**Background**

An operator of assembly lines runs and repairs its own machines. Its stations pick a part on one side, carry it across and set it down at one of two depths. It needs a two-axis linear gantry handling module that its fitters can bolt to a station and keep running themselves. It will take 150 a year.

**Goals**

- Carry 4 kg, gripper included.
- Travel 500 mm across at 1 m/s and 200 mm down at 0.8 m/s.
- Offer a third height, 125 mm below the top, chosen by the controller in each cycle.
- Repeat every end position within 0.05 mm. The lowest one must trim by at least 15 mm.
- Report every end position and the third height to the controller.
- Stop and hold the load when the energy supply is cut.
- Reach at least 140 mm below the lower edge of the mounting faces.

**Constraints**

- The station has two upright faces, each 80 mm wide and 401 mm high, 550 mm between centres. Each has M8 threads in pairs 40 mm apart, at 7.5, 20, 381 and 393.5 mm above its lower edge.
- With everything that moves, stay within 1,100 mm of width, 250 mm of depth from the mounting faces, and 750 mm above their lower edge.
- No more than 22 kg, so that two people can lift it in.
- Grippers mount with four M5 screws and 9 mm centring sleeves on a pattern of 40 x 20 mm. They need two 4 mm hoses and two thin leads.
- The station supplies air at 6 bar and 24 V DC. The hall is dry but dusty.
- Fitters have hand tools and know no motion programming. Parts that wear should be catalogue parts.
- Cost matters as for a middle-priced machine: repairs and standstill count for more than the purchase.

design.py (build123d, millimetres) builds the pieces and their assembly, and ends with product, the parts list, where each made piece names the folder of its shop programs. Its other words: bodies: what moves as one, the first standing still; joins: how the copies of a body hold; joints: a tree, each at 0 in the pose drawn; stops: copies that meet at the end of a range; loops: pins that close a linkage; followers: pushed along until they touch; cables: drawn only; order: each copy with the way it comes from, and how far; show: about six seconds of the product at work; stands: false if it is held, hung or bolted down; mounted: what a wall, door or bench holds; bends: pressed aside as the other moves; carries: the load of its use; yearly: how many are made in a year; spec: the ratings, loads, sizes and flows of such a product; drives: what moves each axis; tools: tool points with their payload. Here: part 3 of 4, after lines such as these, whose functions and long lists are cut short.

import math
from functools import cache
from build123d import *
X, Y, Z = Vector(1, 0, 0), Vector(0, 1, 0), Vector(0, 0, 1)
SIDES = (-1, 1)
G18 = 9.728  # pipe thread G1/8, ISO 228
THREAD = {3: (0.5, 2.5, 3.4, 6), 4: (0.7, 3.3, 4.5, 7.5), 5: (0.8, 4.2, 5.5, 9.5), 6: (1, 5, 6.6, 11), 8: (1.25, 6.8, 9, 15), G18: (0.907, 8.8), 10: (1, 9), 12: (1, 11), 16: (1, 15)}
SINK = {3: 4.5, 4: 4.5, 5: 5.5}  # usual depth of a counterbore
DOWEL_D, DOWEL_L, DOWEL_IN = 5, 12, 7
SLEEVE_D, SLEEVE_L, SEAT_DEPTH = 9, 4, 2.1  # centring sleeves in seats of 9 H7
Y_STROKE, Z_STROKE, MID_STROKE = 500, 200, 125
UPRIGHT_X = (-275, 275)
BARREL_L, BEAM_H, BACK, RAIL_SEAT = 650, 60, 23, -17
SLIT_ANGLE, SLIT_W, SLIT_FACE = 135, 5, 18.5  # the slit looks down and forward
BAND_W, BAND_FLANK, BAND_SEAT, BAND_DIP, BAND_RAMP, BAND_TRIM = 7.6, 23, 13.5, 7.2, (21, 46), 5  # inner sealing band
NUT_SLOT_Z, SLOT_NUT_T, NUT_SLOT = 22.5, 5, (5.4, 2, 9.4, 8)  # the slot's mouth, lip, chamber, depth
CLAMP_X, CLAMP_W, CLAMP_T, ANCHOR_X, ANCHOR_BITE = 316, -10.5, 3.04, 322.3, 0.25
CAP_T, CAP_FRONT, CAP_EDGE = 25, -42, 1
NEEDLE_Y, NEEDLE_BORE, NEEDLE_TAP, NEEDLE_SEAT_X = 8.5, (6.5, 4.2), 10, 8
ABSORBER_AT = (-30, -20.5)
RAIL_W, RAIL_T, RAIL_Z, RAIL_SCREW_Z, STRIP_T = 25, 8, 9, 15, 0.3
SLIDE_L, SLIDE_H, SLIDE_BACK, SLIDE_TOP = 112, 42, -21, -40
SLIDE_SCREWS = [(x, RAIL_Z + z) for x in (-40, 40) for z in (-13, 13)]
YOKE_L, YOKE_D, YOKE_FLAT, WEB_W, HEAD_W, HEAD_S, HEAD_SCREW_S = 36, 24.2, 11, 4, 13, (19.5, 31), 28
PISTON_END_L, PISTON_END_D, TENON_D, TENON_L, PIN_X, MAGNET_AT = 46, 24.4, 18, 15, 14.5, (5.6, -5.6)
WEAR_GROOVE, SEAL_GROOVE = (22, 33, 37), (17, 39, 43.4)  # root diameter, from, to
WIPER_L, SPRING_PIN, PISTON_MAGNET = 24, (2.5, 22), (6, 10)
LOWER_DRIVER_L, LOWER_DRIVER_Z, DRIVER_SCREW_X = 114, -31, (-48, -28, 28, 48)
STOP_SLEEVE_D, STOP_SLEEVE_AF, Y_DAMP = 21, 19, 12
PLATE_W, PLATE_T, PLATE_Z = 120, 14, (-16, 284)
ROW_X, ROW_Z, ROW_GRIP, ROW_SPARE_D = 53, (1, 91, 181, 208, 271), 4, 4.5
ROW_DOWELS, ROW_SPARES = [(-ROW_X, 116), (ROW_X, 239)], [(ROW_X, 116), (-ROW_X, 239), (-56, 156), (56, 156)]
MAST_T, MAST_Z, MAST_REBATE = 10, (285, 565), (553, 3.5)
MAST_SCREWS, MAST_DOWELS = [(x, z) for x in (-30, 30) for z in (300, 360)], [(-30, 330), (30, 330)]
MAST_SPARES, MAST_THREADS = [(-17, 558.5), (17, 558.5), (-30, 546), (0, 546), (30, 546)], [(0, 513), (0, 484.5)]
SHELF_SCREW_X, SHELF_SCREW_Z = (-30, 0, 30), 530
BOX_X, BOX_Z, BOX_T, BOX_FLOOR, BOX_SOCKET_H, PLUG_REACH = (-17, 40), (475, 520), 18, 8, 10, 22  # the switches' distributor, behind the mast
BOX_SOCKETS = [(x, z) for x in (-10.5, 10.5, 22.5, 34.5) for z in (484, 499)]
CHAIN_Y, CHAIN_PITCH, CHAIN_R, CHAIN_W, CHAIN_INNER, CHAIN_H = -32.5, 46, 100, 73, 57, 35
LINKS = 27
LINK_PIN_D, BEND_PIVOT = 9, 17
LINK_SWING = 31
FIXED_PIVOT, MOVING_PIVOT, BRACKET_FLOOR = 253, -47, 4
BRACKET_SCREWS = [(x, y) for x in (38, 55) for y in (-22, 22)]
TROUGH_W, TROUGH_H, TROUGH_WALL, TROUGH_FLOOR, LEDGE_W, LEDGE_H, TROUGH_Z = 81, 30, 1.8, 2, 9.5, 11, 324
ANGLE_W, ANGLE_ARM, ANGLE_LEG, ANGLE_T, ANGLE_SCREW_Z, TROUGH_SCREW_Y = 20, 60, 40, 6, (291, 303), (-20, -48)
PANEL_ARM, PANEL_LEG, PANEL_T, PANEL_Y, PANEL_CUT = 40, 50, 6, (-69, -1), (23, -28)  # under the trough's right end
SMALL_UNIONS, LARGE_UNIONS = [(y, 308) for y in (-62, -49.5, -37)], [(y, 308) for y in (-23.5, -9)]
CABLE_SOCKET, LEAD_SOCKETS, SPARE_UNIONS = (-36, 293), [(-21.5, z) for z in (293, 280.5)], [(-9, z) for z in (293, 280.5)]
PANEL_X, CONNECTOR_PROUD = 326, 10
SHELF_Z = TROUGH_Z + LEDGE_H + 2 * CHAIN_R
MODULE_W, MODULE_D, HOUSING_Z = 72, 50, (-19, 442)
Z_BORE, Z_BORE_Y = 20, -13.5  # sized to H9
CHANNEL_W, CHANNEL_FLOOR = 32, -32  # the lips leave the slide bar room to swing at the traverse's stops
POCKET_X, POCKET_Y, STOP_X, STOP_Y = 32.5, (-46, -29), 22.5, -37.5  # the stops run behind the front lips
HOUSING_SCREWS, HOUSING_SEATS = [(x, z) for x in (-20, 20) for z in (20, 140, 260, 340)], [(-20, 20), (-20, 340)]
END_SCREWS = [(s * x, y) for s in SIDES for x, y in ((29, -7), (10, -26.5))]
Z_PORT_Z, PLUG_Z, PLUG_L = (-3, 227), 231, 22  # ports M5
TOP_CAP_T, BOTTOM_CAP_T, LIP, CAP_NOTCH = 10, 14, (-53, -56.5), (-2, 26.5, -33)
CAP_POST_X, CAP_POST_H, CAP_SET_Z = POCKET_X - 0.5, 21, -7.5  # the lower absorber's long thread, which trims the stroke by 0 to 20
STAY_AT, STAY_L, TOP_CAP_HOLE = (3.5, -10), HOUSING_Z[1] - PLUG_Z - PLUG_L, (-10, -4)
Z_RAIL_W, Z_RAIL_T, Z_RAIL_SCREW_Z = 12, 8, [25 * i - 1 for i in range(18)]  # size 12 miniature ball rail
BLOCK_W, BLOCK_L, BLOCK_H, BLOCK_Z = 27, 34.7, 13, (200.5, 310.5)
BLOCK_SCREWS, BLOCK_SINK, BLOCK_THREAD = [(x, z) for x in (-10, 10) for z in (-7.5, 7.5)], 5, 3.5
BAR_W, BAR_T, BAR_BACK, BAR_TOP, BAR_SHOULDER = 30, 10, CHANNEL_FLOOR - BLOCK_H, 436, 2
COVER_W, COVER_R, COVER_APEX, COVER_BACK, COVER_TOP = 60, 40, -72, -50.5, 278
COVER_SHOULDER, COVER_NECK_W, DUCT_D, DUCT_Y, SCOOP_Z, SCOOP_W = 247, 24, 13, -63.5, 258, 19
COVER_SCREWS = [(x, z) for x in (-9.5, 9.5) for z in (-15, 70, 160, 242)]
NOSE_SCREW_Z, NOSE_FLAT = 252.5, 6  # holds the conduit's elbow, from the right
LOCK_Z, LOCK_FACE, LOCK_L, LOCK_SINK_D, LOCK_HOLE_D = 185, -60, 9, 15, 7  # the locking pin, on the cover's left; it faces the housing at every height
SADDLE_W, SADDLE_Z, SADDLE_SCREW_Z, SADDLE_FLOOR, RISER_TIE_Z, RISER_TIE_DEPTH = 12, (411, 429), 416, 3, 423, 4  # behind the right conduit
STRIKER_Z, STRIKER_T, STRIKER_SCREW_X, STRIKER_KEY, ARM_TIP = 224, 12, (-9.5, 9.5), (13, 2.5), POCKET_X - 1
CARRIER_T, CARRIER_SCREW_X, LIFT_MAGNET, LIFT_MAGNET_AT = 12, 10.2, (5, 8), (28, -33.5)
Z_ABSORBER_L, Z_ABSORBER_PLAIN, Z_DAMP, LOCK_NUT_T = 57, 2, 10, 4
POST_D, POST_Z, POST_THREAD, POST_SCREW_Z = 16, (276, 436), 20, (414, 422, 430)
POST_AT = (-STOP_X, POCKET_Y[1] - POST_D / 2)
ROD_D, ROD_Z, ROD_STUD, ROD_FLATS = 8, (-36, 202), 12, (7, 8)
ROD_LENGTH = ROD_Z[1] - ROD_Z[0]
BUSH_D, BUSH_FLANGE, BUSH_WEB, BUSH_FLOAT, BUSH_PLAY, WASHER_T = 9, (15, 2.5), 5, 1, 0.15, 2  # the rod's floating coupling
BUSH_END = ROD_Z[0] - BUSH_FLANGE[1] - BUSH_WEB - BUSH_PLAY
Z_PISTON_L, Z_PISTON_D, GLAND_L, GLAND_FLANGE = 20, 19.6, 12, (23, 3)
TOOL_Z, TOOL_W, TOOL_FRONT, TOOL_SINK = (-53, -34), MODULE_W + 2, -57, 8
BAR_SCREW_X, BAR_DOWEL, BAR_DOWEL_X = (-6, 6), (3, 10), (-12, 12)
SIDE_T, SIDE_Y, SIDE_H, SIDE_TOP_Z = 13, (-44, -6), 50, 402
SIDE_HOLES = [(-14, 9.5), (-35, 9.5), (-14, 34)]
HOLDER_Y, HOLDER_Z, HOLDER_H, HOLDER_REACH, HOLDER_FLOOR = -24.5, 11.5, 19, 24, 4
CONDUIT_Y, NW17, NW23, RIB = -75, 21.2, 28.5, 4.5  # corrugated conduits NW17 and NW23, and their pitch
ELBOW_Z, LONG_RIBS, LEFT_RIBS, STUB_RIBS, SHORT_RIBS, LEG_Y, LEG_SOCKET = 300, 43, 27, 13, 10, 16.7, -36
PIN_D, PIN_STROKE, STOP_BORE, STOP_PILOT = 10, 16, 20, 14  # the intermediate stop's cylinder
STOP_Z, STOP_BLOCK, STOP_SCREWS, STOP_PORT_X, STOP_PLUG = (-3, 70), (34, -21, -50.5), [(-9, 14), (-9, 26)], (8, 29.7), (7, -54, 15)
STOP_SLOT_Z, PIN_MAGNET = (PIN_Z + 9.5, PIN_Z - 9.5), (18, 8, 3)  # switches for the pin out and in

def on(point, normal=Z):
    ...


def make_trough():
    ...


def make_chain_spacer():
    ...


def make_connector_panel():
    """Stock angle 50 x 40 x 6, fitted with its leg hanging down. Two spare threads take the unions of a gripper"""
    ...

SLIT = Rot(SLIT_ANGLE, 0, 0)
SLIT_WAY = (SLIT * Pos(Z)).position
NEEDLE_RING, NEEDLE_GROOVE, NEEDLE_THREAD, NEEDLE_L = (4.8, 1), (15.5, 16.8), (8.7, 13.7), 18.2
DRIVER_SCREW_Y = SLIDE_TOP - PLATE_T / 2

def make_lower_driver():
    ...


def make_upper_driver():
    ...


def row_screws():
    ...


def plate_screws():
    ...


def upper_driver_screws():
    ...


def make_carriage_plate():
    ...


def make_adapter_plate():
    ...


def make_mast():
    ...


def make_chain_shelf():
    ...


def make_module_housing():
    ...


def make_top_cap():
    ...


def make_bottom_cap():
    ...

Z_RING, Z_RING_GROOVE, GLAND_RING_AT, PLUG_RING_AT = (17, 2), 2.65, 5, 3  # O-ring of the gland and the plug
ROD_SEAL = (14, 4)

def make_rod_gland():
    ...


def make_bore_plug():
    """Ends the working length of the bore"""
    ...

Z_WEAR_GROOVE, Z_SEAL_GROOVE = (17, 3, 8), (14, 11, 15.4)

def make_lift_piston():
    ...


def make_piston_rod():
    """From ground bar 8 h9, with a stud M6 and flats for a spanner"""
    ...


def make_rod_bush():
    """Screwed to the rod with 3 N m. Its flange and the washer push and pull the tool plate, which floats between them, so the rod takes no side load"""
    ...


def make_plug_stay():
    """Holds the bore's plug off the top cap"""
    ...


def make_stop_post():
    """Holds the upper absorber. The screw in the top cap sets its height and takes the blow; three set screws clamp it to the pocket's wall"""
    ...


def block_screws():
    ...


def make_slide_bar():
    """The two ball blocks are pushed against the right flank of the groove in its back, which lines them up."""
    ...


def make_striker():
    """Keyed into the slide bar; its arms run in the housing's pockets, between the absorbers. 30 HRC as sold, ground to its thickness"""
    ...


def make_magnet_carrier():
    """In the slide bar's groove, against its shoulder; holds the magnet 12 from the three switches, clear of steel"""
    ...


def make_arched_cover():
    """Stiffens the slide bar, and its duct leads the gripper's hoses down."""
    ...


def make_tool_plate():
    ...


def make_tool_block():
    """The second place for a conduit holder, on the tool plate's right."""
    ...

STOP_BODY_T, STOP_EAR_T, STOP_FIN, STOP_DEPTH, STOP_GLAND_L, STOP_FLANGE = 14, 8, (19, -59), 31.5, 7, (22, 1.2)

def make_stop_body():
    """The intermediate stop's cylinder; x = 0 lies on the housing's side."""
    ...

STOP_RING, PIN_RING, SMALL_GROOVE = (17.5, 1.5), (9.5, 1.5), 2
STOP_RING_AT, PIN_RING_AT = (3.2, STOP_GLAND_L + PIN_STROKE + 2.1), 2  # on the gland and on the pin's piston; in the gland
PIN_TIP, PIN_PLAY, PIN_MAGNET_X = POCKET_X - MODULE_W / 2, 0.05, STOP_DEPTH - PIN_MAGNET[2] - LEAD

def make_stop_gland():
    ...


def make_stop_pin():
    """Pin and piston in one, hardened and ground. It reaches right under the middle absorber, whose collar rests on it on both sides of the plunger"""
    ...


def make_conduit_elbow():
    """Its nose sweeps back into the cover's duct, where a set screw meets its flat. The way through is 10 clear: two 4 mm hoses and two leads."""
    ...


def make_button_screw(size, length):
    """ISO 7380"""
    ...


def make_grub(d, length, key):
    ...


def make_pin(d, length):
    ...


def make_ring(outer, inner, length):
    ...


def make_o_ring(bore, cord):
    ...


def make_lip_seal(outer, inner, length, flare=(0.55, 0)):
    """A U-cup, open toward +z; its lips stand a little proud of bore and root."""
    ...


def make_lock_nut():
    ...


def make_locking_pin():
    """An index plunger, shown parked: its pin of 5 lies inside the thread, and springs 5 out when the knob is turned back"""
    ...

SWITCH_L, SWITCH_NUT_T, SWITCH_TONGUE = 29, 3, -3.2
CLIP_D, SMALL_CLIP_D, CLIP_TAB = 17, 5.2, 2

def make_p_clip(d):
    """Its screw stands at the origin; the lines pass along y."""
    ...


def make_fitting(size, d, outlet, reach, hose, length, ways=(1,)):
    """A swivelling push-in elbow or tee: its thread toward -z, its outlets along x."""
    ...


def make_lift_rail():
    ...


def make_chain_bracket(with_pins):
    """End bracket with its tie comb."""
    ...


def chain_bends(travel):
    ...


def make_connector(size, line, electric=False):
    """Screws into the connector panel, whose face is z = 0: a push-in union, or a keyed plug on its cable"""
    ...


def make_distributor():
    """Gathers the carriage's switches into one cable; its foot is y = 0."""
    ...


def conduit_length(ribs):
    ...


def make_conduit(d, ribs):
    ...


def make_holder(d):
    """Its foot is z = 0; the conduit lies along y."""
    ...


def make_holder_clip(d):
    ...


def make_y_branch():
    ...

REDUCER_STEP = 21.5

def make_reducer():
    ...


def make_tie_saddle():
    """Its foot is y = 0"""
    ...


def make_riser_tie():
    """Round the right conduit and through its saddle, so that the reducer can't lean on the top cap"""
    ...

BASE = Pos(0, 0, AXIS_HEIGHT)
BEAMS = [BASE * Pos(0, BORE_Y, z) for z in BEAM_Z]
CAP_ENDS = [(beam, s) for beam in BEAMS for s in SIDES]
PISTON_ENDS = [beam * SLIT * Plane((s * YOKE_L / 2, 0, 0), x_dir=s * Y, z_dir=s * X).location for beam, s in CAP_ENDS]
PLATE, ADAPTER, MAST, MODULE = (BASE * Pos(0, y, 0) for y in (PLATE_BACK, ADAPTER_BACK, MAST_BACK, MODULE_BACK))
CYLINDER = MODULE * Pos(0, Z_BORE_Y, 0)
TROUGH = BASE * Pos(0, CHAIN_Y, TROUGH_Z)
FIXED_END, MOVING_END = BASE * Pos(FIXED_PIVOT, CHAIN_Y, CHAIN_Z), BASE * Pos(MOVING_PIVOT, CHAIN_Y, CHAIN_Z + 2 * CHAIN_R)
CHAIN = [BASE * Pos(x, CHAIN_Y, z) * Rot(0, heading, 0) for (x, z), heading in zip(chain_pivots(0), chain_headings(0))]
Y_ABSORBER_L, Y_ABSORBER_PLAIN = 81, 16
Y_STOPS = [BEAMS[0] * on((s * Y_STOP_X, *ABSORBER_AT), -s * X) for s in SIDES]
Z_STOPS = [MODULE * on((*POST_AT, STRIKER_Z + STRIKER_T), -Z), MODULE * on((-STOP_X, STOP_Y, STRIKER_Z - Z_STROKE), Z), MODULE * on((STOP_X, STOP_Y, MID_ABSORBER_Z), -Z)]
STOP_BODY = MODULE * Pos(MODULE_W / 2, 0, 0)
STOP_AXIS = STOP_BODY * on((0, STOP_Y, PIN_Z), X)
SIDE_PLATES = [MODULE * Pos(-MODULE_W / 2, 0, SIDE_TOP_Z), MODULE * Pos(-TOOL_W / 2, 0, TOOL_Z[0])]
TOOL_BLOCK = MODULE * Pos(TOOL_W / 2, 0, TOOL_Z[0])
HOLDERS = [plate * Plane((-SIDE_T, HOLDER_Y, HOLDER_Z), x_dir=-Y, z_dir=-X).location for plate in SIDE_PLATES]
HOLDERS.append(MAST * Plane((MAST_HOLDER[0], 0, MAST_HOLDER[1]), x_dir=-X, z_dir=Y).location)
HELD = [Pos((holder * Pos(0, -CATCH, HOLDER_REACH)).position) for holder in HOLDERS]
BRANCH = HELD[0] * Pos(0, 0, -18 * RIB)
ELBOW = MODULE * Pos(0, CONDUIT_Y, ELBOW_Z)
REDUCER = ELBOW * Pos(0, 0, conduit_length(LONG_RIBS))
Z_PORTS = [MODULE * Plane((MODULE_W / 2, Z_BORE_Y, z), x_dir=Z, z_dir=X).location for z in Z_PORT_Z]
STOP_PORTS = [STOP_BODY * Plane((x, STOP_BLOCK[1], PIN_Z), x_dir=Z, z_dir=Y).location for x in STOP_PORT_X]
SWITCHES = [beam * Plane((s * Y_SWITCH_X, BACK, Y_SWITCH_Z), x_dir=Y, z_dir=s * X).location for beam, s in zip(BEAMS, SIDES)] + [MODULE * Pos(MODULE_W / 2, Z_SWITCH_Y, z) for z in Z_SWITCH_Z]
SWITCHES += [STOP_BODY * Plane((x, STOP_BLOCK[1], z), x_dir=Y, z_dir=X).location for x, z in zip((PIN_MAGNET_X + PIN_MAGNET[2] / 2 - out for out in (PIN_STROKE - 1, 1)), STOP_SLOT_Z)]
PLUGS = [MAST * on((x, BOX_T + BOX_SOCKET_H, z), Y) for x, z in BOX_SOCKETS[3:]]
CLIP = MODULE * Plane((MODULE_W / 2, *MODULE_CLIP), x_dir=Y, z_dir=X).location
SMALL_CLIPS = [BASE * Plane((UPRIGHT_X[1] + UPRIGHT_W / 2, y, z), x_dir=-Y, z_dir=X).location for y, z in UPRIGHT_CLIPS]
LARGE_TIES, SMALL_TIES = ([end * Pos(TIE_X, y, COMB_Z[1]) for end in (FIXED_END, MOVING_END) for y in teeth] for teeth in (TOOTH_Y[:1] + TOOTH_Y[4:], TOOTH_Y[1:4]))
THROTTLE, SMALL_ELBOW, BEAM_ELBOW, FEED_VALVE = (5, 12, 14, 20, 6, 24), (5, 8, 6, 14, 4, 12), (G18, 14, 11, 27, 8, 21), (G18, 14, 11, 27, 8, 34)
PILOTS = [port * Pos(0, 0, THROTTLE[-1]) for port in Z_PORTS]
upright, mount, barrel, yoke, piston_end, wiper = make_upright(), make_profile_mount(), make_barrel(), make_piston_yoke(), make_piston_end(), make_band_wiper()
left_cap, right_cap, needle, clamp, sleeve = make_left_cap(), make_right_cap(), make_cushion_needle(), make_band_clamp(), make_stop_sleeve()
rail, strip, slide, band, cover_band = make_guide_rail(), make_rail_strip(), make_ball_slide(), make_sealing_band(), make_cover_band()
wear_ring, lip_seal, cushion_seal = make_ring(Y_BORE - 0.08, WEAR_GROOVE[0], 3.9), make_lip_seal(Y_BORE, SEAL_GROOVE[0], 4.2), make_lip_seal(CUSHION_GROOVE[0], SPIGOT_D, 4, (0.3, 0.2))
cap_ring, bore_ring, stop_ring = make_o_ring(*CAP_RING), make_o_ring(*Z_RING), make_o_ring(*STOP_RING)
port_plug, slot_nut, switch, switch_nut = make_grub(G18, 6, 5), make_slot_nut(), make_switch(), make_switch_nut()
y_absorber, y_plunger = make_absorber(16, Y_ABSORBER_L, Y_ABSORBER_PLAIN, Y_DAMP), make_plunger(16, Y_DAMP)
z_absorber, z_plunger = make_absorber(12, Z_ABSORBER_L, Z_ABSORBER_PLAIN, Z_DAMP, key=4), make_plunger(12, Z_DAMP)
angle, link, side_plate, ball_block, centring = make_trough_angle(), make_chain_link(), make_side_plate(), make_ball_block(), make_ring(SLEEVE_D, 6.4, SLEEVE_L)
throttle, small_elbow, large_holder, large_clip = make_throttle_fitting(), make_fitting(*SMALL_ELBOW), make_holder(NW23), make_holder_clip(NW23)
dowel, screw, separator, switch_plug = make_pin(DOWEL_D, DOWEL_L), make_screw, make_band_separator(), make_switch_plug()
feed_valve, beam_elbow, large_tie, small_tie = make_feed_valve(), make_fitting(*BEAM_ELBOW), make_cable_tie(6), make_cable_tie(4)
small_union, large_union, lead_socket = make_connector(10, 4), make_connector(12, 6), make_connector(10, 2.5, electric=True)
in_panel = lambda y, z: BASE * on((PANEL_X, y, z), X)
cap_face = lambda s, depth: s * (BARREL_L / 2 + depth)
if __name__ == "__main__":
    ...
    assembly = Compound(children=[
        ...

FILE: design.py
        *[place * Pos(s * MAGNET_AT[0], MAGNET_AT[1], 0.05) * make_pin(*PISTON_MAGNET) for place, s in zip(PISTON_ENDS[1:3], SIDES)],  # Piston magnet
        *[place * Pos(0, 0, WEAR_GROOVE[1] + 0.05) * wear_ring for place in PISTON_ENDS],  # Wear ring
        *[place * Pos(0, 0, SEAL_GROOVE[1]) * lip_seal for place in PISTON_ENDS],  # Piston seal
        *[beam * SLIT * Rot(0, 0, 90 - 90 * s) * Plane.XZ.offset(-WEB_W / 2).location * separator for beam, s in CAP_ENDS],  # Band separator
        *[beam * SLIT * Rot(0, 0, 90 - 90 * s) * Pos(YOKE_L / 2, 0, 0) * wiper for beam, s in CAP_ENDS],  # Band wiper
        *[beam * SLIT * on((s * (YOKE_L / 2 + WIPER_L), 0, HEAD_SCREW_S), s * X) * screw(3, 30) for beam, s in CAP_ENDS],  # Wiper screw
        *[beam * SLIT * band for beam in BEAMS],  # Sealing band
        *[beam * SLIT * cover_band for beam in BEAMS],  # Cover band
        *[beam * SLIT * Pos(s * CLAMP_X, CLAMP_W, SLIT_FACE + CLAMP_T * (s < 0)) * Rot(0, 90 - 90 * s, 0) * clamp for beam, s in CAP_ENDS],  # Band clamp
        *[beam * SLIT * Pos(s * CLAMP_X, CLAMP_W, SLIT_FACE + CLAMP_T) * make_button_screw(3, 8) for beam, s in CAP_ENDS],  # Clamp screw
        *[beam * SLIT * Pos(s * ANCHOR_X, 0, BAND_SEAT - ANCHOR_BITE + 8) * make_grub(3, 8, 1.5) for beam, s in CAP_ENDS],  # Anchor screw
        *[place * switch for place in SWITCHES],  # Switch
        *[place * switch_nut for place in SWITCHES],  # Switch nut
        *[place * on((SWITCH_TONGUE + 3, 0, 0), X) * make_grub(3, 3, 1.5) for place in SWITCHES],  # Switch screw
        *[place * y_absorber for place in Y_STOPS],  # Beam absorber
        *[place * y_plunger for place in Y_STOPS],  # Beam plunger
        *[BEAMS[0] * on((cap_face(s, 0), *ABSORBER_AT), -s * X) * sleeve for s in SIDES],  # Stop sleeve
        *[BASE * Pos(x, 0, TROUGH_Z) * Rot(180, 0, 0) * angle for x in UPRIGHT_X],  # Trough angle
        *[BASE * on((x, -ANGLE_T, z), -Y) * screw(5, 16) for x in UPRIGHT_X for z in ANGLE_SCREW_Z],  # Angle screw
        TROUGH * make_trough(),  # Trough-1
        *[BASE * Pos(x, y, TROUGH_Z + TROUGH_FLOOR) * make_button_screw(5, 8) for x in UPRIGHT_X for y in TROUGH_SCREW_Y],  # Trough screw
        TROUGH * Pos(FIXED_PIVOT, 0, LEDGE_H) * make_chain_spacer(),  # Chain spacer-1
        BASE * Pos(PANEL_X, 0, TROUGH_Z) * Rot(0, 180, 0) * make_connector_panel(),  # Connector panel-1
        *[in_panel(*place) * small_union for place in SMALL_UNIONS],  # Small union
        *[in_panel(*place) * large_union for place in LARGE_UNIONS],  # Large union
        *[in_panel(*place) * lead_socket for place in LEAD_SOCKETS],  # Lead connector
        in_panel(*CABLE_SOCKET) * make_connector(12, 6, electric=True),  # Cable connector-1
        FIXED_END * make_chain_bracket(False),  # Fixed bracket-1
        *[TROUGH * Pos(FIXED_PIVOT + x, y, LEDGE_H + BRACKET_FLOOR) * make_button_screw(5, 20) for x, y in BRACKET_SCREWS],  # Fixed bracket screw
        *[place * link for place in CHAIN],  # Chain link
        MOVING_END * make_chain_bracket(True),  # Moving bracket-1
        *[BASE * Pos(MOVING_PIVOT + x, CHAIN_Y + y, SHELF_Z + BRACKET_FLOOR) * make_button_screw(5, 12) for x, y in BRACKET_SCREWS],  # Moving bracket screw
        *[place * large_tie for place in LARGE_TIES],  # Large tie
        *[place * small_tie for place in SMALL_TIES],  # Small tie
        *[place * make_p_clip(SMALL_CLIP_D) for place in SMALL_CLIPS],  # Lead clip
        CLIP * make_p_clip(CLIP_D),  # Hose clip-1
        *[place * Pos(0, 0, CLIP_TAB) * screw(4, 8) for place in SMALL_CLIPS + [CLIP]],  # Clip screw
        PLATE * make_carriage_plate(),  # Carriage plate-1
        *[PLATE * on((x, SINK[5] - PLATE_T, z), -Y) * screw(5, 16) for x, z in plate_screws() + upper_driver_screws()],  # Plate screw
        BEAMS[0] * make_lower_driver(),  # Lower driver-1
        *[BEAMS[0] * on((x, DRIVER_SCREW_Y, LOWER_DRIVER_Z + SINK[5]), -Z) * screw(5, 16) for x in DRIVER_SCREW_X],  # Driver screw
        BEAMS[1] * make_upper_driver(),  # Upper driver-1
        ADAPTER * make_adapter_plate(),  # Adapter plate-1
        *[ADAPTER * on((x, -ROW_GRIP, z), -Y) * screw(5, 10) for x, z in row_screws()],  # Adapter screw
        *[ADAPTER * on((x, DOWEL_IN, z), -Y) * dowel for x, z in ROW_DOWELS + MAST_DOWELS],  # Plate dowel
        MAST * make_mast(),  # Mast-1
        *[MAST * on((x, -SINK[5], z), Y) * screw(5, 12) for x, z in MAST_SCREWS],  # Mast screw
        MAST * Pos(0, 0, SHELF_Z) * make_chain_shelf(),  # Chain shelf-1
        *[MAST * on((x, SINK[5] - MAST_T, SHELF_SCREW_Z), -Y) * screw(5, 12) for x in SHELF_SCREW_X],  # Shelf screw
        MAST * make_distributor(),  # Switch distributor-1
        *[MAST * on((x, BOX_FLOOR, z), Y) * screw(5, 16) for x, z in MAST_THREADS],  # Distributor screw
        *[place * switch_plug for place in PLUGS],  # Switch plug
        MODULE * make_module_housing(),  # Module housing-1
        *[ADAPTER * on((x, -SINK[5], z), Y) * screw(5, 16) for x, z in HOUSING_SCREWS],  # Housing screw
        *[MODULE * on((x, SLEEVE_L / 2, z), -Y) * centring for x, z in HOUSING_SEATS],  # Centring sleeve
        MODULE * make_lift_rail(),  # Lift rail-1
        *[MODULE * on((0, CHANNEL_FLOOR - Z_RAIL_T + SINK[3], z), -Y) * screw(3, 8) for z in Z_RAIL_SCREW_Z],  # Lift rail screw
        MODULE * Pos(0, 0, HOUSING_Z[1]) * make_top_cap(),  # Top cap-1
        *[MODULE * Pos(x, y, HOUSING_Z[1] + TOP_CAP_T - SINK[4]) * screw(4, 12) for x, y in END_SCREWS],  # Top cap screw
        MODULE * Pos(0, 0, HOUSING_Z[0]) * make_bottom_cap(),  # Bottom cap-1
        *[MODULE * on((x, y, HOUSING_Z[0] - BOTTOM_CAP_T + SINK[4]), -Z) * screw(4, 16) for x, y in END_SCREWS],  # Bottom cap screw
        CYLINDER * Pos(0, 0, PLUG_Z) * make_bore_plug(),  # Bore plug-1
        MODULE * on((*STAY_AT, HOUSING_Z[1]), -Z) * make_plug_stay(),  # Plug stay-1
        MODULE * Pos(*STAY_AT, HOUSING_Z[1] + TOP_CAP_T - SINK[3]) * screw(3, 12),  # Stay screw-1
        CYLINDER * Pos(0, 0, HOUSING_Z[0]) * make_rod_gland(),  # Rod gland-1
        *[CYLINDER * Pos(0, 0, z + Z_RING_GROOVE / 2) * bore_ring for z in (PLUG_Z + PLUG_RING_AT, HOUSING_Z[0] + GLAND_RING_AT)],  # Bore seal
        CYLINDER * Pos(0, 0, HOUSING_Z[0] - GLAND_FLANGE[1]) * make_lip_seal(ROD_SEAL[0], ROD_D, ROD_SEAL[1], (0.2, 0.25)),  # Rod seal-1
        CYLINDER * Pos(0, 0, ROD_Z[0]) * make_piston_rod(),  # Piston rod-1
        CYLINDER * Pos(0, 0, ROD_Z[1]) * make_lift_piston(),  # Lift piston-1
        CYLINDER * Pos(0, 0, ROD_Z[1] + Z_WEAR_GROOVE[1] + 0.05) * make_ring(Z_BORE - 0.08, Z_WEAR_GROOVE[0], 4.9),  # Lift wear ring-1
        CYLINDER * Pos(0, 0, ROD_Z[1] + Z_SEAL_GROOVE[1] + 0.1) * make_ring(Z_BORE + 0.8, Z_SEAL_GROOVE[0], 3.4),  # Lift piston seal-1
        *[place * throttle for place in Z_PORTS],  # Throttle fitting
        PILOTS[0] * small_elbow,  # Pilot elbow-1
        PILOTS[1] * make_fitting(*SMALL_ELBOW, SIDES),  # Pilot tee-1
        MODULE * Pos(*POST_AT, POST_Z[0]) * make_stop_post(),  # Stop post-1
        MODULE * Pos(*POST_AT, POST_Z[1] + 16) * make_grub(8, 16, 4),  # Post screw-1
        *[MODULE * on((-STOP_X, POST_AT[1] - POST_D / 2 - 5, z), -Y) * make_grub(4, 5, 2) for z in POST_SCREW_Z],  # Post set screw
        *[place * z_absorber for place in Z_STOPS],  # Lift absorber
        *[place * Pos(0, 0, -pushed) * z_plunger for place, pushed in zip(Z_STOPS, (Z_DAMP, 0, 0))],  # Lift plunger
        MODULE * Pos(*POST_AT, POST_Z[0] - LOCK_NUT_T) * make_lock_nut(),  # Lock nut-1
        MODULE * on((-POCKET_X, STOP_Y, CAP_SET_Z), -X) * make_grub(4, 4, 2),  # Cap set screw-1
        MODULE * on((ARM_TIP, STOP_Y, STRIKER_Z + STRIKER_T / 2), X) * make_grub(3, 3, 1.5),  # Striker set screw-1
        MODULE * make_slide_bar(),  # Slide bar-1
        *[MODULE * Pos(0, 0, z) * ball_block for z in BLOCK_Z],  # Ball block
        *[MODULE * on((x, BAR_BACK - BAR_T + BLOCK_SINK, z), -Y) * screw(3, 8) for x, z in block_screws()],  # Block screw
        MODULE * Pos(0, 0, STRIKER_Z) * make_striker(),  # Striker-1
        *[MODULE * on((x, BAR_BACK - BAR_T + SINK[4], STRIKER_Z + STRIKER_T / 2), -Y) * screw(4, 12) for x in STRIKER_SCREW_X],  # Striker screw
        MODULE * Pos(0, 0, COVER_TOP) * make_magnet_carrier(),  # Magnet carrier-1
        MODULE * on((*LIFT_MAGNET_AT, COVER_TOP + CARRIER_T), -Z) * make_pin(*LIFT_MAGNET),  # Lift magnet-1
        MODULE * on((CARRIER_SCREW_X, BAR_BACK - BAR_T + BLOCK_SINK, COVER_TOP + CARRIER_T / 2), -Y) * screw(3, 12),  # Carrier screw-1
        MODULE * make_arched_cover(),  # Arched cover-1
        *[MODULE * on((x, BAR_BACK - SINK[4], z), Y) * screw(4, 12) for x, z in COVER_SCREWS],  # Cover screw
        MODULE * on((-STOP_X, LOCK_FACE, LOCK_Z), -Y) * make_locking_pin(),  # Locking pin-1
        MODULE * Pos(0, 0, TOOL_Z[0]) * make_tool_plate(),  # Tool plate-1
        *[MODULE * on((x, BAR_BACK - BAR_T / 2, TOOL_Z[0] + TOOL_SINK), -Z) * screw(5, 20) for x in BAR_SCREW_X],  # Bar screw
        *[MODULE * Pos(x, BAR_BACK - BAR_T / 2, TOOL_Z[1] - BAR_DOWEL[1] / 2) * make_pin(*BAR_DOWEL) for x in BAR_DOWEL_X],  # Bar dowel
        CYLINDER * Pos(0, 0, ROD_Z[0]) * make_rod_bush(),  # Rod bush-1

        CYLINDER * on((0, 0, BUSH_END), -Z) * make_ring(BUSH_FLANGE[0], 5.3, WASHER_T),  # Rod washer-1
        CYLINDER * on((0, 0, BUSH_END - WASHER_T), -Z) * screw(5, 16),  # Rod screw-1
        *[place * side_plate for place in SIDE_PLATES],  # Side plate
        *[place * on((SINK[4] - SIDE_T, y, z), -X) * screw(4, 16) for place, holes in zip(SIDE_PLATES, (SIDE_HOLES[::2], SIDE_HOLES[:2])) for y, z in holes],  # Side screw
        TOOL_BLOCK * make_tool_block(),  # Tool block-1
        *[TOOL_BLOCK * on((SIDE_T - SINK[4], y, z), X) * screw(4, 16) for y, z in SIDE_HOLES[:2]],  # Side screw
        STOP_BODY * make_stop_body(),  # Stop body-1
        *[STOP_BODY * on((STOP_EAR_T - SINK[4], y, z), X) * screw(4, 10) for y, z in STOP_SCREWS],  # Stop body screw
        STOP_BODY * on(STOP_PLUG, -Y) * screw(8, 12),  # Blanking screw-1
        STOP_AXIS * make_stop_gland(),  # Stop gland-1
        STOP_AXIS * make_stop_pin(),  # Stop pin-1
        STOP_AXIS * Pos(0, 0, PIN_MAGNET_X) * make_ring(*PIN_MAGNET),  # Pin magnet-1
        *[STOP_AXIS * Pos(0, 0, z + SMALL_GROOVE / 2) * stop_ring for z in STOP_RING_AT],  # Stop seal
        STOP_AXIS * Pos(0, 0, PIN_RING_AT + SMALL_GROOVE / 2) * make_o_ring(*PIN_RING),  # Pin seal-1
        *[place * small_elbow for place in STOP_PORTS],  # Stop fitting
        *[place * large_holder for place in HOLDERS[::2]],  # Large holder
        *[place * large_clip for place in HOLDERS[::2]],  # Large clip
        HOLDERS[1] * make_holder(NW17),  # Small holder-1
        HOLDERS[1] * make_holder_clip(NW17),  # Small clip-1
        *[place * Pos(0, 0, HOLDER_FLOOR) * screw(5, 12) for place in HOLDERS],  # Holder screw
        BRANCH * make_conduit(NW23, LEFT_RIBS),  # Left conduit-1
        BRANCH * make_y_branch(),  # Y-branch-1
        BRANCH * Pos(0, -LEG_Y, LEG_SOCKET - conduit_length(STUB_RIBS)) * make_conduit(NW17, STUB_RIBS),  # Small stub-1
        HELD[1] * make_conduit(NW17, STUB_RIBS),  # Small stub-2
        HELD[2] * make_conduit(NW23, SHORT_RIBS),  # Large stub-1
        ELBOW * make_conduit_elbow(),  # Conduit elbow-1
        MODULE * on((NOSE_FLAT + 6, DUCT_Y, NOSE_SCREW_Z), X) * make_grub(4, 6, 2),  # Elbow set screw-1
        ELBOW * make_conduit(NW17, LONG_RIBS),  # Right conduit-1
        MODULE * Pos(0, BAR_BACK - BAR_T, 0) * make_tie_saddle(),  # Tie saddle-1
        MODULE * on((0, BAR_BACK - BAR_T - SADDLE_FLOOR, SADDLE_SCREW_Z), -Y) * screw(4, 10),  # Saddle screw-1
        MODULE * Pos(0, CONDUIT_Y, RISER_TIE_Z) * make_riser_tie(),  # Riser tie-1
        REDUCER * make_reducer(),  # Conduit reducer-1
        REDUCER * Pos(0, 0, REDUCER_STEP) * make_conduit(NW23, SHORT_RIBS),  # Large stub-2
    ])


def some(name, first, last=None):
    return [f"{name}-{i}" for i in range(first, (last or first) + 1)]


def put(copies, way=None, travel=40):
    copies = [copies] if isinstance(copies, str) else copies
    return {"put": copies, "from": list(way), "travel": travel} if way else {"put": copies}


def worked_in(copies, how):
    return {"put": [copies] if isinstance(copies, str) else copies, "in_place": how}


def at(place, *point):
    return list((place * Pos(*point)).position)


def made(name, material, finish, **more):
    return {name: {"folder": name.lower().replace(" ", "_"), "material": material, "finish": finish, **more}}


def bought(name, what, finish, material, grams, **more):
    return {name: {"bought": what, "finish": finish, "material": material, "grams": grams, **more}}


def thread(male, d, start, end, pitch=None):
    return {"male": male, "d": d, "pitch": pitch or THREAD[d][0], "from": list(start), "to": list(end)}


def connector(name, what, size, grams):
    return bought(name, what, "nickel", "brass", grams, threads=[thread(True, size, (0, 0, 0), (0, 0, -PANEL_T - 8))])


PLATE_ALLOY, PROFILE_ALLOY, POM = "aluminium 6061-T6", "aluminium 6063-T6", "acetal (POM)"
CLEAR, GREY, DARK, BLACK, CONDUIT = "#e6e6ee anodised aluminium", "#b2b2bc anodised aluminium", "#7c7c80 anodised aluminium", "#45454b plastic", "#a6a6ac plastic"
FITTING = "#3a3a40 plastic"
STANDARD = {
    "ISO4762 M3x8": ["Lift rail screw", "Block screw"], "ISO4762 M3x12": ["Stay screw", "Carrier screw"], "ISO4762 M3x30": ["Wiper screw"],
    "ISO4762 M4x8": ["Clip screw"], "ISO4762 M4x10": ["Rail screw", "Stop body screw", "Saddle screw"], "ISO4762 M4x12": ["Top cap screw", "Striker screw", "Cover screw"],
    "ISO4762 M4x16": ["Bottom cap screw", "Side screw"], "ISO4762 M4x30": ["Cap screw"],
    "ISO4762 M5x10": ["Adapter screw"], "ISO4762 M5x12": ["Slot screw", "Mast screw", "Shelf screw", "Holder screw"], "ISO4762 M5x20": ["Bar screw"],
    "ISO4762 M5x16": ["Mount screw", "Angle screw", "Plate screw", "Driver screw", "Housing screw", "Rod screw", "Distributor screw"], "ISO4762 M8x12": ["Blanking screw"],
    "ISO7380 M3x8": ["Clamp screw"], "ISO7380 M5x8": ["Trough screw"], "ISO7380 M5x12": ["Moving bracket screw"], "ISO7380 M5x20": ["Fixed bracket screw"],
    "ISO4026 M3x3": ["Switch screw"], "ISO4026 M3x8": ["Anchor screw"], "ISO4026 M4x5": ["Post set screw"], "ISO4026 M4x6": ["Elbow set screw"],
    "ISO8752 2.5x22": ["Piston pin"],
    "ISO2338 5x12": ["Mount dowel", "Plate dowel"], "ISO2338 4x12": ["Beam dowel"], "ISO2338 3x10": ["Bar dowel"], "MAGNET 6x10": ["Piston magnet"], "MAGNET 5x8": ["Lift magnet"],
    "ORING 22x2": ["Cap seal"], "ORING 17x2": ["Bore seal"], "ORING 17.5x1.5": ["Stop seal"], "ORING 9.5x1.5": ["Pin seal"], "ORING 4.8x1": ["Needle seal"]}
CHAIN_NAME, BEAM_DAMPER, LIFT_DAMPER = "energy chain 57 x 25, pitch 46, R100", "hydraulic shock absorber M16 x 1, stroke 12, 15 J", "hydraulic shock absorber M12 x 1, stroke 10, 6 J"
SWITCH_NAME = "drop-in proximity switch for 8 mm T-slot, 2.8 mT, PNP, 24 V 100 mA"
pieces = {
    **made("Upright", PLATE_ALLOY, CLEAR), **made("Profile mount", PLATE_ALLOY, GREY), **made("Barrel", PROFILE_ALLOY, CLEAR),
    **made("Left cap", PLATE_ALLOY, CLEAR, threads=[thread(False, 5, (NEEDLE_BORE[1] - CAP_T, NEEDLE_Y, 0), (NEEDLE_TAP - CAP_T, NEEDLE_Y, 0))]),
    **made("Right cap", PLATE_ALLOY, CLEAR, threads=[thread(False, 5, (CAP_T - NEEDLE_BORE[1], NEEDLE_Y, 0), (CAP_T - NEEDLE_TAP, NEEDLE_Y, 0))]),
    **made("Cushion needle", "brass C360", "brass", threads=[thread(True, 5, *[(0, 0, z) for z in NEEDLE_THREAD])]),
    **made("Piston yoke", PLATE_ALLOY, DARK), **made("Piston end", POM, "#e4e0cc plastic"),
    **made("Band separator", POM, "#e4e0cc plastic"), **made("Band wiper", POM, BLACK), **made("Band clamp", "stainless steel 304", "stainless steel"),
    **made("Lower driver", "aluminium 7075-T6", GREY), **made("Upper driver", PLATE_ALLOY, GREY), **made("Stop sleeve", "stainless steel 303", "stainless steel"),
    **made("Trough", PROFILE_ALLOY, CLEAR), **made("Trough angle", PROFILE_ALLOY, CLEAR), **made("Chain spacer", PLATE_ALLOY, CLEAR), **made("Chain shelf", PLATE_ALLOY, CLEAR),
    **made("Connector panel", PROFILE_ALLOY, CLEAR),
    **made("Carriage plate", PLATE_ALLOY, CLEAR), **made("Adapter plate", PLATE_ALLOY, GREY), **made("Mast", PLATE_ALLOY, CLEAR),
    **made("Module housing", PROFILE_ALLOY, GREY), **made("Top cap", PLATE_ALLOY, GREY),
    **made("Bottom cap", PLATE_ALLOY, GREY, threads=[thread(False, 12, (-STOP_X, STOP_Y, CAP_POST_H), (-STOP_X, STOP_Y, -BOTTOM_CAP_T))]),
    **made("Bore plug", PLATE_ALLOY, "aluminium", threads=[thread(False, 6, *[(STAY_AT[0], STAY_AT[1] - Z_BORE_Y, PLUG_L - z) for z in (0, ROD_STUD + 1.5)])]),
    **made("Plug stay", PLATE_ALLOY, "aluminium", threads=[thread(True, 6, (0, 0, STAY_L + 2), (0, 0, STAY_L + ROD_STUD))]),
    **made("Rod gland", "phosphor bronze", "bronze"),
    **made("Stop post", PLATE_ALLOY, "aluminium", threads=[thread(False, 12, (0, 0, 0), (0, 0, POST_THREAD))]),
    **made("Piston rod", "stainless steel 303", "stainless steel", threads=[thread(True, 6, (0, 0, ROD_LENGTH + 2), (0, 0, ROD_LENGTH + ROD_STUD))]),
    **made("Lift piston", PLATE_ALLOY, "aluminium", threads=[thread(False, 6, (0, 0, 0), (0, 0, ROD_STUD + 1.5))]),
    **made("Slide bar", "aluminium 7075-T6", GREY), **made("Striker", "alloy steel 42CrMo4", "blackened steel", threads=[thread(False, 12, (STOP_X, STOP_Y, 0), (STOP_X, STOP_Y, STRIKER_T))]),
    **made("Arched cover", PROFILE_ALLOY, GREY, threads=[thread(False, 10, (-STOP_X, LOCK_FACE, LOCK_Z), (-STOP_X, COVER_BACK, LOCK_Z))]), **made("Tool plate", PLATE_ALLOY, GREY),
    **made("Side plate", PLATE_ALLOY, GREY), **made("Tool block", PLATE_ALLOY, GREY),
    **made("Stop body", PLATE_ALLOY, GREY), **made("Stop gland", "phosphor bronze", "bronze"), **made("Stop pin", "stainless steel 420", "stainless steel"),
    **made("Magnet carrier", PLATE_ALLOY, GREY), **made("Rod bush", "stainless steel 303", "stainless steel"), **made("Conduit elbow", "PA12", CONDUIT),
    **{name: {"bought": size, **({"finish": "zinc steel"} if size.startswith(("ISO4762", "ISO7380")) else {})} for size, names in STANDARD.items() for name in names},
    **bought("Post screw", "self-locking set screw M8 x 16, with nylon patch", "blackened steel", "steel", 5, threads=[thread(True, 8, (0, 0, 0), (0, 0, -16))]),
    **bought("Cap set screw", "set screw M4 x 4 with brass tip", "blackened steel", "steel", 0.3, threads=[thread(True, 4, (0, 0, 0), (0, 0, -4))]),
    **bought("Rod washer", "thick washer DIN 7349, 5.3 x 15 x 2", "zinc steel", "steel", 2.4),
    **bought("Pin magnet", "ring magnet 18 x 8 x 3, hard ferrite Y30, magnetised axially", "blackened steel", "steel", 3),
    **bought("Striker set screw", "set screw M3 x 3 with brass tip", "blackened steel", "steel", 0.15, threads=[thread(True, 3, (0, 0, 0), (0, 0, -3))]),
    **bought("Slot nut", "T-slot nut M5, 16 x 9 x 5", "zinc steel", "steel", 5, threads=[thread(False, 5, (0, 0, 0), (0, 0, -SLOT_NUT_T))]),
    **bought("Guide rail", "wide profile rail 25 x 8 x 648, hardened and ground", "#b2b2bc steel", "steel", 900),
    **bought("Rail strip", "clip-on cover strip for a 25 mm rail", "#b2b2bc steel", "stainless steel", 50),
    **bought("Ball slide", "recirculating ball carriage, wide, size 25, 3000 N, 97 N m in pitch and yaw", "#55555a paint", "steel", 330,
        threads=[thread(False, 5, (x, SLIDE_TOP, z), (x, SLIDE_TOP + 10, z)) for x, z in SLIDE_SCREWS]),
    **bought("Cushion seal", "cushion seal 8 x 12 x 4, polyurethane", "black rubber", "TPU", 0.3),
    **bought("Piston seal", "U-cup piston seal 25 x 17 x 4.2, polyurethane", "#2f62b4 rubber", "TPU", 1),
    **bought("Wear ring", "slit wear ring 25 x 22 x 4", "white plastic", POM, 0.6, flexible=True),
    **bought("Lift wear ring", "slit wear ring 20 x 17 x 5", "white plastic", POM, 0.6, flexible=True),
    **bought("Sealing band", "snap-in sealing band for rodless cylinders, aramid-reinforced polyurethane, by the metre", "#2f62b4 rubber", "TPU", 14, flexible=True),
    **bought("Cover band", "snap-in cover band for rodless cylinders, 8 wide, polyurethane, by the metre", "#77777c rubber", "TPU", 10, flexible=True),
    **bought("Rod seal", "rod seal with wiper 8 x 14 x 4, polyurethane", "#2f8a5a rubber", "TPU", 0.4),
    **bought("Lift piston seal", "double-acting piston seal 20 x 14 x 3.4", "black rubber", "rubber NBR", 0.6),
    **bought("Port plug", "blanking plug G1/8 with sealant", "brass", "brass", 3, threads=[thread(True, G18, (0, 0, 0), (0, 0, -6))]),
    **bought("Beam fitting", "push-in elbow G1/8 for 8 mm hose, swivelling", FITTING, "brass", 14, threads=[thread(True, G18, (0, 0, 0), (0, 0, -5.5))]),
    **bought("Feed valve", "piloted check valve G1/8 with hand vent, for 8 mm hose and 4 mm pilot hose, swivelling", FITTING, "brass", 60, threads=[thread(True, G18, (0, 0, 0), (0, 0, -5.5))]),
    **bought("Throttle fitting", "exhaust throttle with piloted check valve, M5 for 6 mm hose, swivelling", FITTING, "brass", 21,
        threads=[thread(True, 5, (0, 0, 0), (0, 0, -3.2)), thread(False, 5, (0, 0, THROTTLE[-1]), (0, 0, THROTTLE[-1] - 4.5))]),
    **bought("Stop fitting", "push-in elbow M5 for 4 mm hose, swivelling", FITTING, "brass", 4, threads=[thread(True, 5, (0, 0, 0), (0, 0, -3.2))]),
    **bought("Pilot elbow", "push-in elbow M5 for 4 mm hose, swivelling", FITTING, "brass", 4, threads=[thread(True, 5, (0, 0, 0), (0, 0, -3.2))]),
    **bought("Pilot tee", "push-in tee M5 for two 4 mm hoses, swivelling", FITTING, "brass", 5, threads=[thread(True, 5, (0, 0, 0), (0, 0, -3.2))]),
    **bought("Switch", SWITCH_NAME, "black plastic", "PA6", 3),
    **bought("Switch nut", "quarter-turn nut M3 for 8 mm T-slot", "stainless steel", "stainless steel", 0.3, threads=[thread(False, 3, (0, 0, 0), (-SWITCH_NUT_T, 0, 0))]),
    **bought("Large tie", "cable tie 100 x 2.5", "black plastic", "PA6", 0.2, flexible=True), **bought("Small tie", "cable tie 100 x 2.5", "black plastic", "PA6", 0.2, flexible=True),
    **bought("Riser tie", "cable tie 100 x 2.5", CONDUIT, "PA6", 0.2, flexible=True), **bought("Tie saddle", "screw mount M4 for cable ties, 18 x 12", CONDUIT, "PA6", 1.5),
    **bought("Hose clip", "P-clip 17", "black plastic", "PA6", 1.5), **bought("Lead clip", "P-clip 5", "black plastic", "PA6", 0.6),
    **bought("Beam absorber", BEAM_DAMPER, "steel", "steel", 70, threads=[thread(True, 16, (0, 0, 0), (0, 0, Y_ABSORBER_PLAIN - Y_ABSORBER_L))]),
    **bought("Beam plunger", BEAM_DAMPER, "steel", "steel", 8),
    **bought("Lift absorber", LIFT_DAMPER, "steel", "steel", 30, threads=[thread(True, 12, (0, 0, 0), (0, 0, Z_ABSORBER_PLAIN - Z_ABSORBER_L))]),
    **bought("Lift plunger", LIFT_DAMPER, "steel", "steel", 4),
    **bought("Lock nut", "lock nut M12 x 1, 14 across flats", "zinc steel", "steel", 2, threads=[thread(False, 12, (0, 0, 0), (0, 0, LOCK_NUT_T))]),
    **bought("Locking pin", "short index plunger M10 x 1 with rest position, pin 5, stroke 5", "blackened steel", "steel", 20, threads=[thread(True, 10, (0, 0, 0), (0, 0, -LOCK_L))]),
    **bought("Centring sleeve", "centring sleeve 9 x 4", "stainless steel", "stainless steel", 1),
    **bought("Lift rail", "miniature ball rail, size 12, 459 long", "#b2b2bc steel", "steel", 290),
    **bought("Ball block", "miniature ball carriage, size 12, preloaded, 2840 N", "steel", "steel", 34,
        threads=[thread(False, 3, (x, BAR_BACK, z), (x, BAR_BACK + BLOCK_THREAD, z)) for x, z in BLOCK_SCREWS]),
    **bought("Chain link", CHAIN_NAME, BLACK, "PA6-GF30", 37), **bought("Fixed bracket", CHAIN_NAME, BLACK, "PA6-GF30", 32),
    **bought("Moving bracket", CHAIN_NAME, BLACK, "PA6-GF30", 32),
    **connector("Small union", "push-in bulkhead union M10 x 1 for 4 mm hose", 10, 9), **connector("Large union", "push-in bulkhead union M12 x 1 for 6 mm hose", 12, 12),
    **connector("Lead connector", "panel plug M8, 3 pins, 24 V, thread M10 x 1", 10, 8), **connector("Cable connector", "panel plug M12, 12 pins, 24 V, thread M12 x 1", 12, 13),
    **bought("Switch distributor", "sensor distributor, 8 sockets M8, 24 V, with its cable", BLACK, "PBT-GF30", 75,
        threads=[thread(False, 8, (x, BOX_T + BOX_SOCKET_H, z), (x, BOX_T + BOX_SOCKET_H - 7, z), 1) for x, z in BOX_SOCKETS]),
    **bought("Switch plug", "moulded plug M8, 3 pins", BLACK, "PA6", 4, threads=[thread(True, 8, (0, 0, 0), (0, 0, -6), 1)]),
    **bought("Large holder", "conduit holder NW23", CONDUIT, "PA6", 14), **bought("Large clip", "cover for a conduit holder NW23", CONDUIT, "PA6", 4),
    **bought("Small holder", "conduit holder NW17", CONDUIT, "PA6", 10), **bought("Small clip", "cover for a conduit holder NW17", CONDUIT, "PA6", 3),
    **bought("Left conduit", "corrugated conduit NW23, 125 long", CONDUIT, "PA6", 10), **bought("Large stub", "corrugated conduit NW23, 48 long", CONDUIT, "PA6", 4),
    **bought("Right conduit", "corrugated conduit NW17, 197 long", CONDUIT, "PA6", 11), **bought("Small stub", "corrugated conduit NW17, 62 long", CONDUIT, "PA6", 4),
    **bought("Y-branch", "conduit Y-piece NW23 to 2 x NW17", CONDUIT, "PA6", 28),
    **bought("Conduit reducer", "conduit coupling NW23 to NW17", CONDUIT, "PA6", 26)}

# Bodies and joints.
LINK_NAMES, BENDS, PIVOTS = some("Chain link", 1, LINKS), chain_bends(0), CHAIN + [MOVING_END]
HINGES = [i for i in range(LINKS + 1) if i != BEND_PIVOT]  # the chain's two halves hang from its brackets and meet in the bend
PISTON_PARTS = {"Piston yoke": 1, "Piston end": 2, "Piston pin": 2, "Piston magnet": 1, "Wear ring": 2, "Piston seal": 2, "Band separator": 2, "Band wiper": 2, "Wiper screw": 2, "Ball slide": 1}
CARRIAGE = {
    "Moving bracket": 1, "Moving bracket screw": 4, "Carriage plate": 1, "Plate screw": 10, "Lower driver": 1, "Driver screw": 4, "Upper driver": 1,
    "Adapter plate": 1, "Adapter screw": 10, "Plate dowel": 4, "Mast": 1, "Mast screw": 4, "Chain shelf": 1, "Shelf screw": 3,
    "Switch distributor": 1, "Distributor screw": 2, "Switch plug": 5,
    "Module housing": 1, "Housing screw": 8, "Centring sleeve": 2, "Lift rail": 1, "Lift rail screw": len(Z_RAIL_SCREW_Z),
    "Top cap": 1, "Top cap screw": 4, "Bottom cap": 1, "Bottom cap screw": 4, "Bore plug": 1, "Plug stay": 1, "Stay screw": 1,
    "Rod gland": 1, "Bore seal": 2, "Rod seal": 1, "Throttle fitting": 2, "Pilot elbow": 1, "Pilot tee": 1, "Hose clip": 1,
    "Stop post": 1, "Post screw": 1, "Post set screw": 3, "Lift absorber": 2, "Lock nut": 1, "Cap set screw": 1,
    "Stop body": 1, "Stop body screw": 2, "Blanking screw": 1, "Stop gland": 1, "Stop seal": 1, "Pin seal": 1, "Stop fitting": 2,
    "Side plate": 1, "Side screw": 2, "Large holder": 2, "Large clip": 2, "Holder screw": 1, "Left conduit": 1, "Y-branch": 1, "Small stub": 1, "Large stub": 1}
LIFT = {
    "Piston rod": 1, "Lift piston": 1, "Lift wear ring": 1, "Lift piston seal": 1, "Slide bar": 1, "Ball block": 2, "Block screw": 8,
    "Striker": 1, "Striker screw": 2, "Striker set screw": 1, "Magnet carrier": 1, "Lift magnet": 1, "Carrier screw": 1,
    "Arched cover": 1, "Cover screw": 8, "Locking pin": 1, "Tool plate": 1, "Bar screw": 2, "Bar dowel": 2, "Rod bush": 1, "Rod washer": 1, "Rod screw": 1, "Tool block": 1,
    "Small holder": 1, "Small clip": 1, "Conduit elbow": 1, "Elbow set screw": 1, "Right conduit": 1, "Conduit reducer": 1, "Tie saddle": 1, "Saddle screw": 1, "Riser tie": 1}


def every(counts, times=1):
    return [copy for name, count in counts.items() for copy in some(name, 1, count * times)]


def link_body(i):
    return "frame" if i < 0 else f"link {i + 1}" if i < LINKS else "carriage"


PLUNGERS = [  # joint, plunger, the body that holds it, its place, what strikes it, range
    ("left damper", "Beam plunger-1", "frame", Y_STOPS[0], "Lower driver-1", (-Y_DAMP, 0)),
    ("right damper", "Beam plunger-2", "frame", Y_STOPS[1], "Lower driver-1", (-Y_DAMP, 0)),
    ("upper damper", "Lift plunger-1", "carriage", Z_STOPS[0], "Striker-1", (0, Z_DAMP)),
    ("lower damper", "Lift plunger-2", "carriage", Z_STOPS[1], "Striker-1", (-Z_DAMP, 0)),
    ("middle damper", "Lift plunger-3", "lift", Z_STOPS[2], "Stop pin-1", (-Z_DAMP, 0))]
bodies = {
    "frame": some("Upright", 1, 2),
    "carriage": every(PISTON_PARTS, 2) + every(CARRIAGE) + ["Holder screw-3", "Clip screw-3"]
    + some("Switch", 3, 7) + some("Switch nut", 3, 7) + some("Switch screw", 3, 7) + some("Large tie", 4, 6) + some("Small tie", 4, 6),
    "lift": every(LIFT) + ["Lift absorber-3", "Side plate-2", "Holder screw-2", "Small stub-2", "Large stub-2"] + some("Side screw", 3, 6),
    "stop pin": ["Stop pin-1", "Stop seal-2", "Pin magnet-1"],
    **{name: [copy] for name, copy, *_ in PLUNGERS}, **{link_body(i): [link] for i, link in enumerate(LINK_NAMES)}}
joints = [
    {"name": "traverse", "type": "slide", "on": "frame", "moves": "carriage", "at": at(BEAMS[0], 0, RAIL_SEAT - RAIL_T / 2, RAIL_Z),
     "axis": [1, 0, 0], "range": [-Y_STROKE / 2, Y_STROKE / 2]},
    {"name": "lower", "type": "slide", "on": "carriage", "moves": "lift", "at": at(MODULE, 0, CHANNEL_FLOOR - Z_RAIL_T / 2, sum(BLOCK_Z) / 2),
     "axis": [0, 0, -1], "range": [0, Z_STROKE]},
    {"name": "middle stop", "type": "slide", "on": "carriage", "moves": "stop pin", "at": at(STOP_AXIS, 0, 0, STOP_GLAND_L), "axis": [-1, 0, 0], "range": [0, PIN_STROKE]},
    *[{"name": name, "type": "slide", "on": body, "moves": name, "at": at(place, 0, 0, -5), "axis": list(Plane(place).z_dir), "range": list(span)}
      for name, _, body, place, _, span in PLUNGERS],
    *[{"name": f"chain {i + 1}", "type": "hinge", "on": link_body(i - (i < BEND_PIVOT)), "moves": link_body(i - (i > BEND_PIVOT)), "at": at(PIVOTS[i], 0, 0, 0),
       "axis": [0, 1 if i < BEND_PIVOT else -1, 0], "range": [round(-BENDS[i], 3), round(LINK_SWING - BENDS[i], 3)], "limp": True} for i in HINGES]]


# The order of assembly.
def switch_steps(n, way):
    quarter = {"at": at(SWITCHES[n - 1], 0, 0, 0), "axis": list(way), "angle": 90}
    return [put(f"Switch-{n}", way), {**put(f"Switch nut-{n}", way), "turn": quarter}, put(f"Switch screw-{n}", way)]


def beam_steps(b):
    one, ends, across = b + 1, list(zip((2 * b + 1, 2 * b + 2), (-X, X))), (SLIT * Pos(Y)).position
    groups, piston, nuts, caps = [], [put(f"Piston yoke-{one}")], [], []
    for n, way in ends:
        magnet = [put(f"Piston magnet-{one}", -way)] if n in (2, 3) else []
        groups += [
            {"group": f"piston end {n}", "steps": [put(f"Piston end-{n}"), *magnet, worked_in([f"Wear ring-{n}", f"Piston seal-{n}"], "opened")]},
            {"group": f"needle {n}", "steps": [put(f"Cushion needle-{n}"), worked_in(f"Needle seal-{n}", "opened")]},
            {"group": f"cap {n}", "steps": [put(f"{'Left' if way.X < 0 else 'Right'} cap-{one}"), worked_in(f"Cap seal-{n}", "opened"),
                                            worked_in(f"Cushion seal-{n}", "opened"),  # folded, and let spring into its groove
                                            put(f"@needle {n}", way), put(f"Port plug-{n - 2}" if b else f"Feed valve-{n}", way), put(f"Beam fitting-{n}", Y)]},
            {"group": f"mount {n}", "steps": [put(f"Profile mount-{n}"), put(some("Beam dowel", 2 * n - 1, 2 * n), -Y), put(some("Mount dowel", 2 * n - 1, 2 * n), Y)]}]
        piston += [put(f"Band separator-{n}", across), put(f"@piston end {n}", way), put(f"Piston pin-{n}", across), put(f"Band wiper-{n}", way), put(f"Wiper screw-{n}", way)]
        nuts += [put(some("Slot nut", 2 * n - 1, 2 * n), way, 80)]
        caps += [put(f"@cap {n}", way), put(some("Cap screw", 3 * n - 2, 3 * n), way), *[put(f"{name}-{n}", SLIT_WAY) for name in ("Band clamp", "Clamp screw", "Anchor screw")]]
    return groups + [{"group": f"piston {one}", "steps": piston}, {"group": f"beam {one}", "steps": [
        put(f"Barrel-{one}"), put(f"Guide rail-{one}", -Y), put(some("Rail screw", 9 * b + 1, 9 * one), -Y),
        put(f"Rail strip-{one}", X, BARREL_L + 10), put(f"Ball slide-{one}", X, 400),
        put(f"@piston {one}", X, 420), worked_in(f"Sealing band-{one}", "threaded"), worked_in(f"Cover band-{one}", "threaded"),
        *nuts, *caps, *switch_steps(one, Y), *[put(f"@mount {n}", Y) for n, _ in ends], put(some("Slot screw", 4 * b + 1, 4 * one), Y)]}]


def damper(size, n):
    return {"group": f"{size.lower()} absorber {n}", "steps": [put([f"{size} absorber-{n}", f"{size} plunger-{n}"])]}


order = [
    *beam_steps(0), *beam_steps(1), *[damper("Beam", n) for n in (1, 2)], *[damper("Lift", n) for n in (1, 2, 3)],
    {"group": "carriage plate", "steps": [put("Carriage plate-1"), put("Upper driver-1", Y), put(some("Plate screw", 9, 10), -Y),
        put("Lower driver-1", -Z), put(some("Driver screw", 1, 4), -Z), put(some("Plate dowel", 1, 2), -Y)]},
    {"group": "magnet", "steps": [put("Magnet carrier-1"), put("Lift magnet-1", Z)]},
    {"group": "slide", "steps": [put("Slide bar-1"), put(some("Bar dowel", 1, 2), -Z), put(some("Ball block", 1, 2), Y), put(some("Block screw", 1, 8), -Y), put("Striker-1", Y),
        put(some("Striker screw", 1, 2), -Y), put("@lift absorber 3", -Z, 40), put("Striker set screw-1", X),
        put("@magnet", Y), put("Carrier screw-1", -Y), put("Arched cover-1", -Y), put(some("Cover screw", 1, 8), Y), put("Locking pin-1", -Y), put("Tie saddle-1", -Y), put("Saddle screw-1", -Y)]},
    {"group": "tool plate", "steps": [put("Tool plate-1"), put("Rod bush-1", Z)]},
    {"group": "plug", "steps": [put("Bore plug-1"), worked_in("Bore seal-1", "opened"), put("Plug stay-1", Z)]},
    {"group": "rod", "steps": [put("Lift piston-1"), worked_in(["Lift wear ring-1", "Lift piston seal-1"], "opened"), put("Piston rod-1", -Z)]},
    {"group": "gland", "steps": [put("Rod gland-1"), worked_in("Bore seal-2", "opened"), put("Rod seal-1", -Z)]},
    {"group": "bottom cap", "steps": [put("Bottom cap-1"), put("@lift absorber 2", Z)]},
    {"group": "post", "steps": [put("Stop post-1"), put("@lift absorber 1", -Z), put("Lock nut-1", -Z, 60)]},
    {"group": "module", "steps": [
        put("Module housing-1"), put("Lift rail-1", -Y), put(some("Lift rail screw", 1, len(Z_RAIL_SCREW_Z)), -Y), put("@plug", Z, 230),
        put("@rod", -Z, 260), put("@gland", -Z), put("@bottom cap", -Z, 70), put(some("Bottom cap screw", 1, 4), -Z), put("Cap set screw-1", -X),
        put("@slide", Z, 490), put("@post", Z, 220), put(some("Post set screw", 1, 3), -Y),
        put("Top cap-1", Z), put(some("Top cap screw", 1, 4) + ["Stay screw-1", "Post screw-1"], Z),
        put("@tool plate", -Z), put("Rod washer-1", -Z), put(some("Bar screw", 1, 2) + ["Rod screw-1"], -Z), put(some("Centring sleeve", 1, 2), Y),
        put("Adapter plate-1", Y), put(some("Housing screw", 1, 8), Y)]},
    {"group": "mast", "steps": [put("Mast-1"), put(some("Plate dowel", 3, 4), -Y), put("Chain shelf-1", Y), put(some("Shelf screw", 1, 3), -Y),
        put("Switch distributor-1", Y), put(some("Distributor screw", 1, 2), Y),
        put("Large holder-2", Y), put("Holder screw-3", Y), put("Large stub-1", Y), put("Large clip-2", Y)]},
    {"group": "upright axis", "steps": [put("@module"), put("@mast", Y), put(some("Mast screw", 1, 4), Y)]},
    {"group": "stop pin", "steps": [put("Stop pin-1"), put("Pin magnet-1", X), worked_in("Stop seal-2", "opened")]},
    {"group": "stop gland", "steps": [put("Stop gland-1"), worked_in(["Stop seal-1", "Pin seal-1"], "opened")]},
    {"group": "middle stop", "steps": [put("Stop body-1"), put("@stop pin", -X), put("@stop gland", -X),
        *switch_steps(6, Y), *switch_steps(7, Y), put(some("Stop fitting", 1, 2), Y), put("Blanking screw-1", -Y)]},
    {"group": "panel", "steps": [put("Connector panel-1"), put(some("Small union", 1, 3) + some("Large union", 1, 2) + some("Lead connector", 1, 2) + ["Cable connector-1"], X)]},
    {"group": "branch", "steps": [put("Y-branch-1"), put("Left conduit-1", Z), put("Small stub-1", -Z)]},
    {"group": "riser", "steps": [put("Conduit elbow-1"), put("Right conduit-1", Z), put("Conduit reducer-1", Z), put("Large stub-2", Z)]},
    put(some("Upright", 1, 2)), put("@beam 1", -Y), put(some("Mount screw", 1, 4), -Y), put("@beam 2", -Y), put(some("Mount screw", 5, 8), -Y),
    put("@carriage plate", -Y), put(some("Plate screw", 1, 8), -Y),
    *[step for n, way in ((1, -X), (2, X)) for step in (put(f"@beam absorber {n}", way, 70), put(f"Stop sleeve-{n}", -way))],
    put("@upright axis", -Y, 120), put(some("Adapter screw", 1, 10), -Y), put("@middle stop", X), put(some("Stop body screw", 1, 2), X), put(some("Throttle fitting", 1, 2), X),
    put(["Pilot elbow-1", "Pilot tee-1"], X), *[step for n in (3, 4, 5) for step in switch_steps(n, X)], put(some("Switch plug", 1, 5), Y),
    put(some("Side plate", 1, 2), -X), put(some("Side screw", 1, 4), -X), put("Tool block-1", X), put(some("Side screw", 5, 6), X),
    put(["Large holder-1", "Small holder-1"], -X), put(some("Holder screw", 1, 2), -X), put("@branch", -X),
    put("Small stub-2", -X), put(["Large clip-1", "Small clip-1"], -X), put("@riser", Z), put("Elbow set screw-1", X), worked_in("Riser tie-1", "tied"),
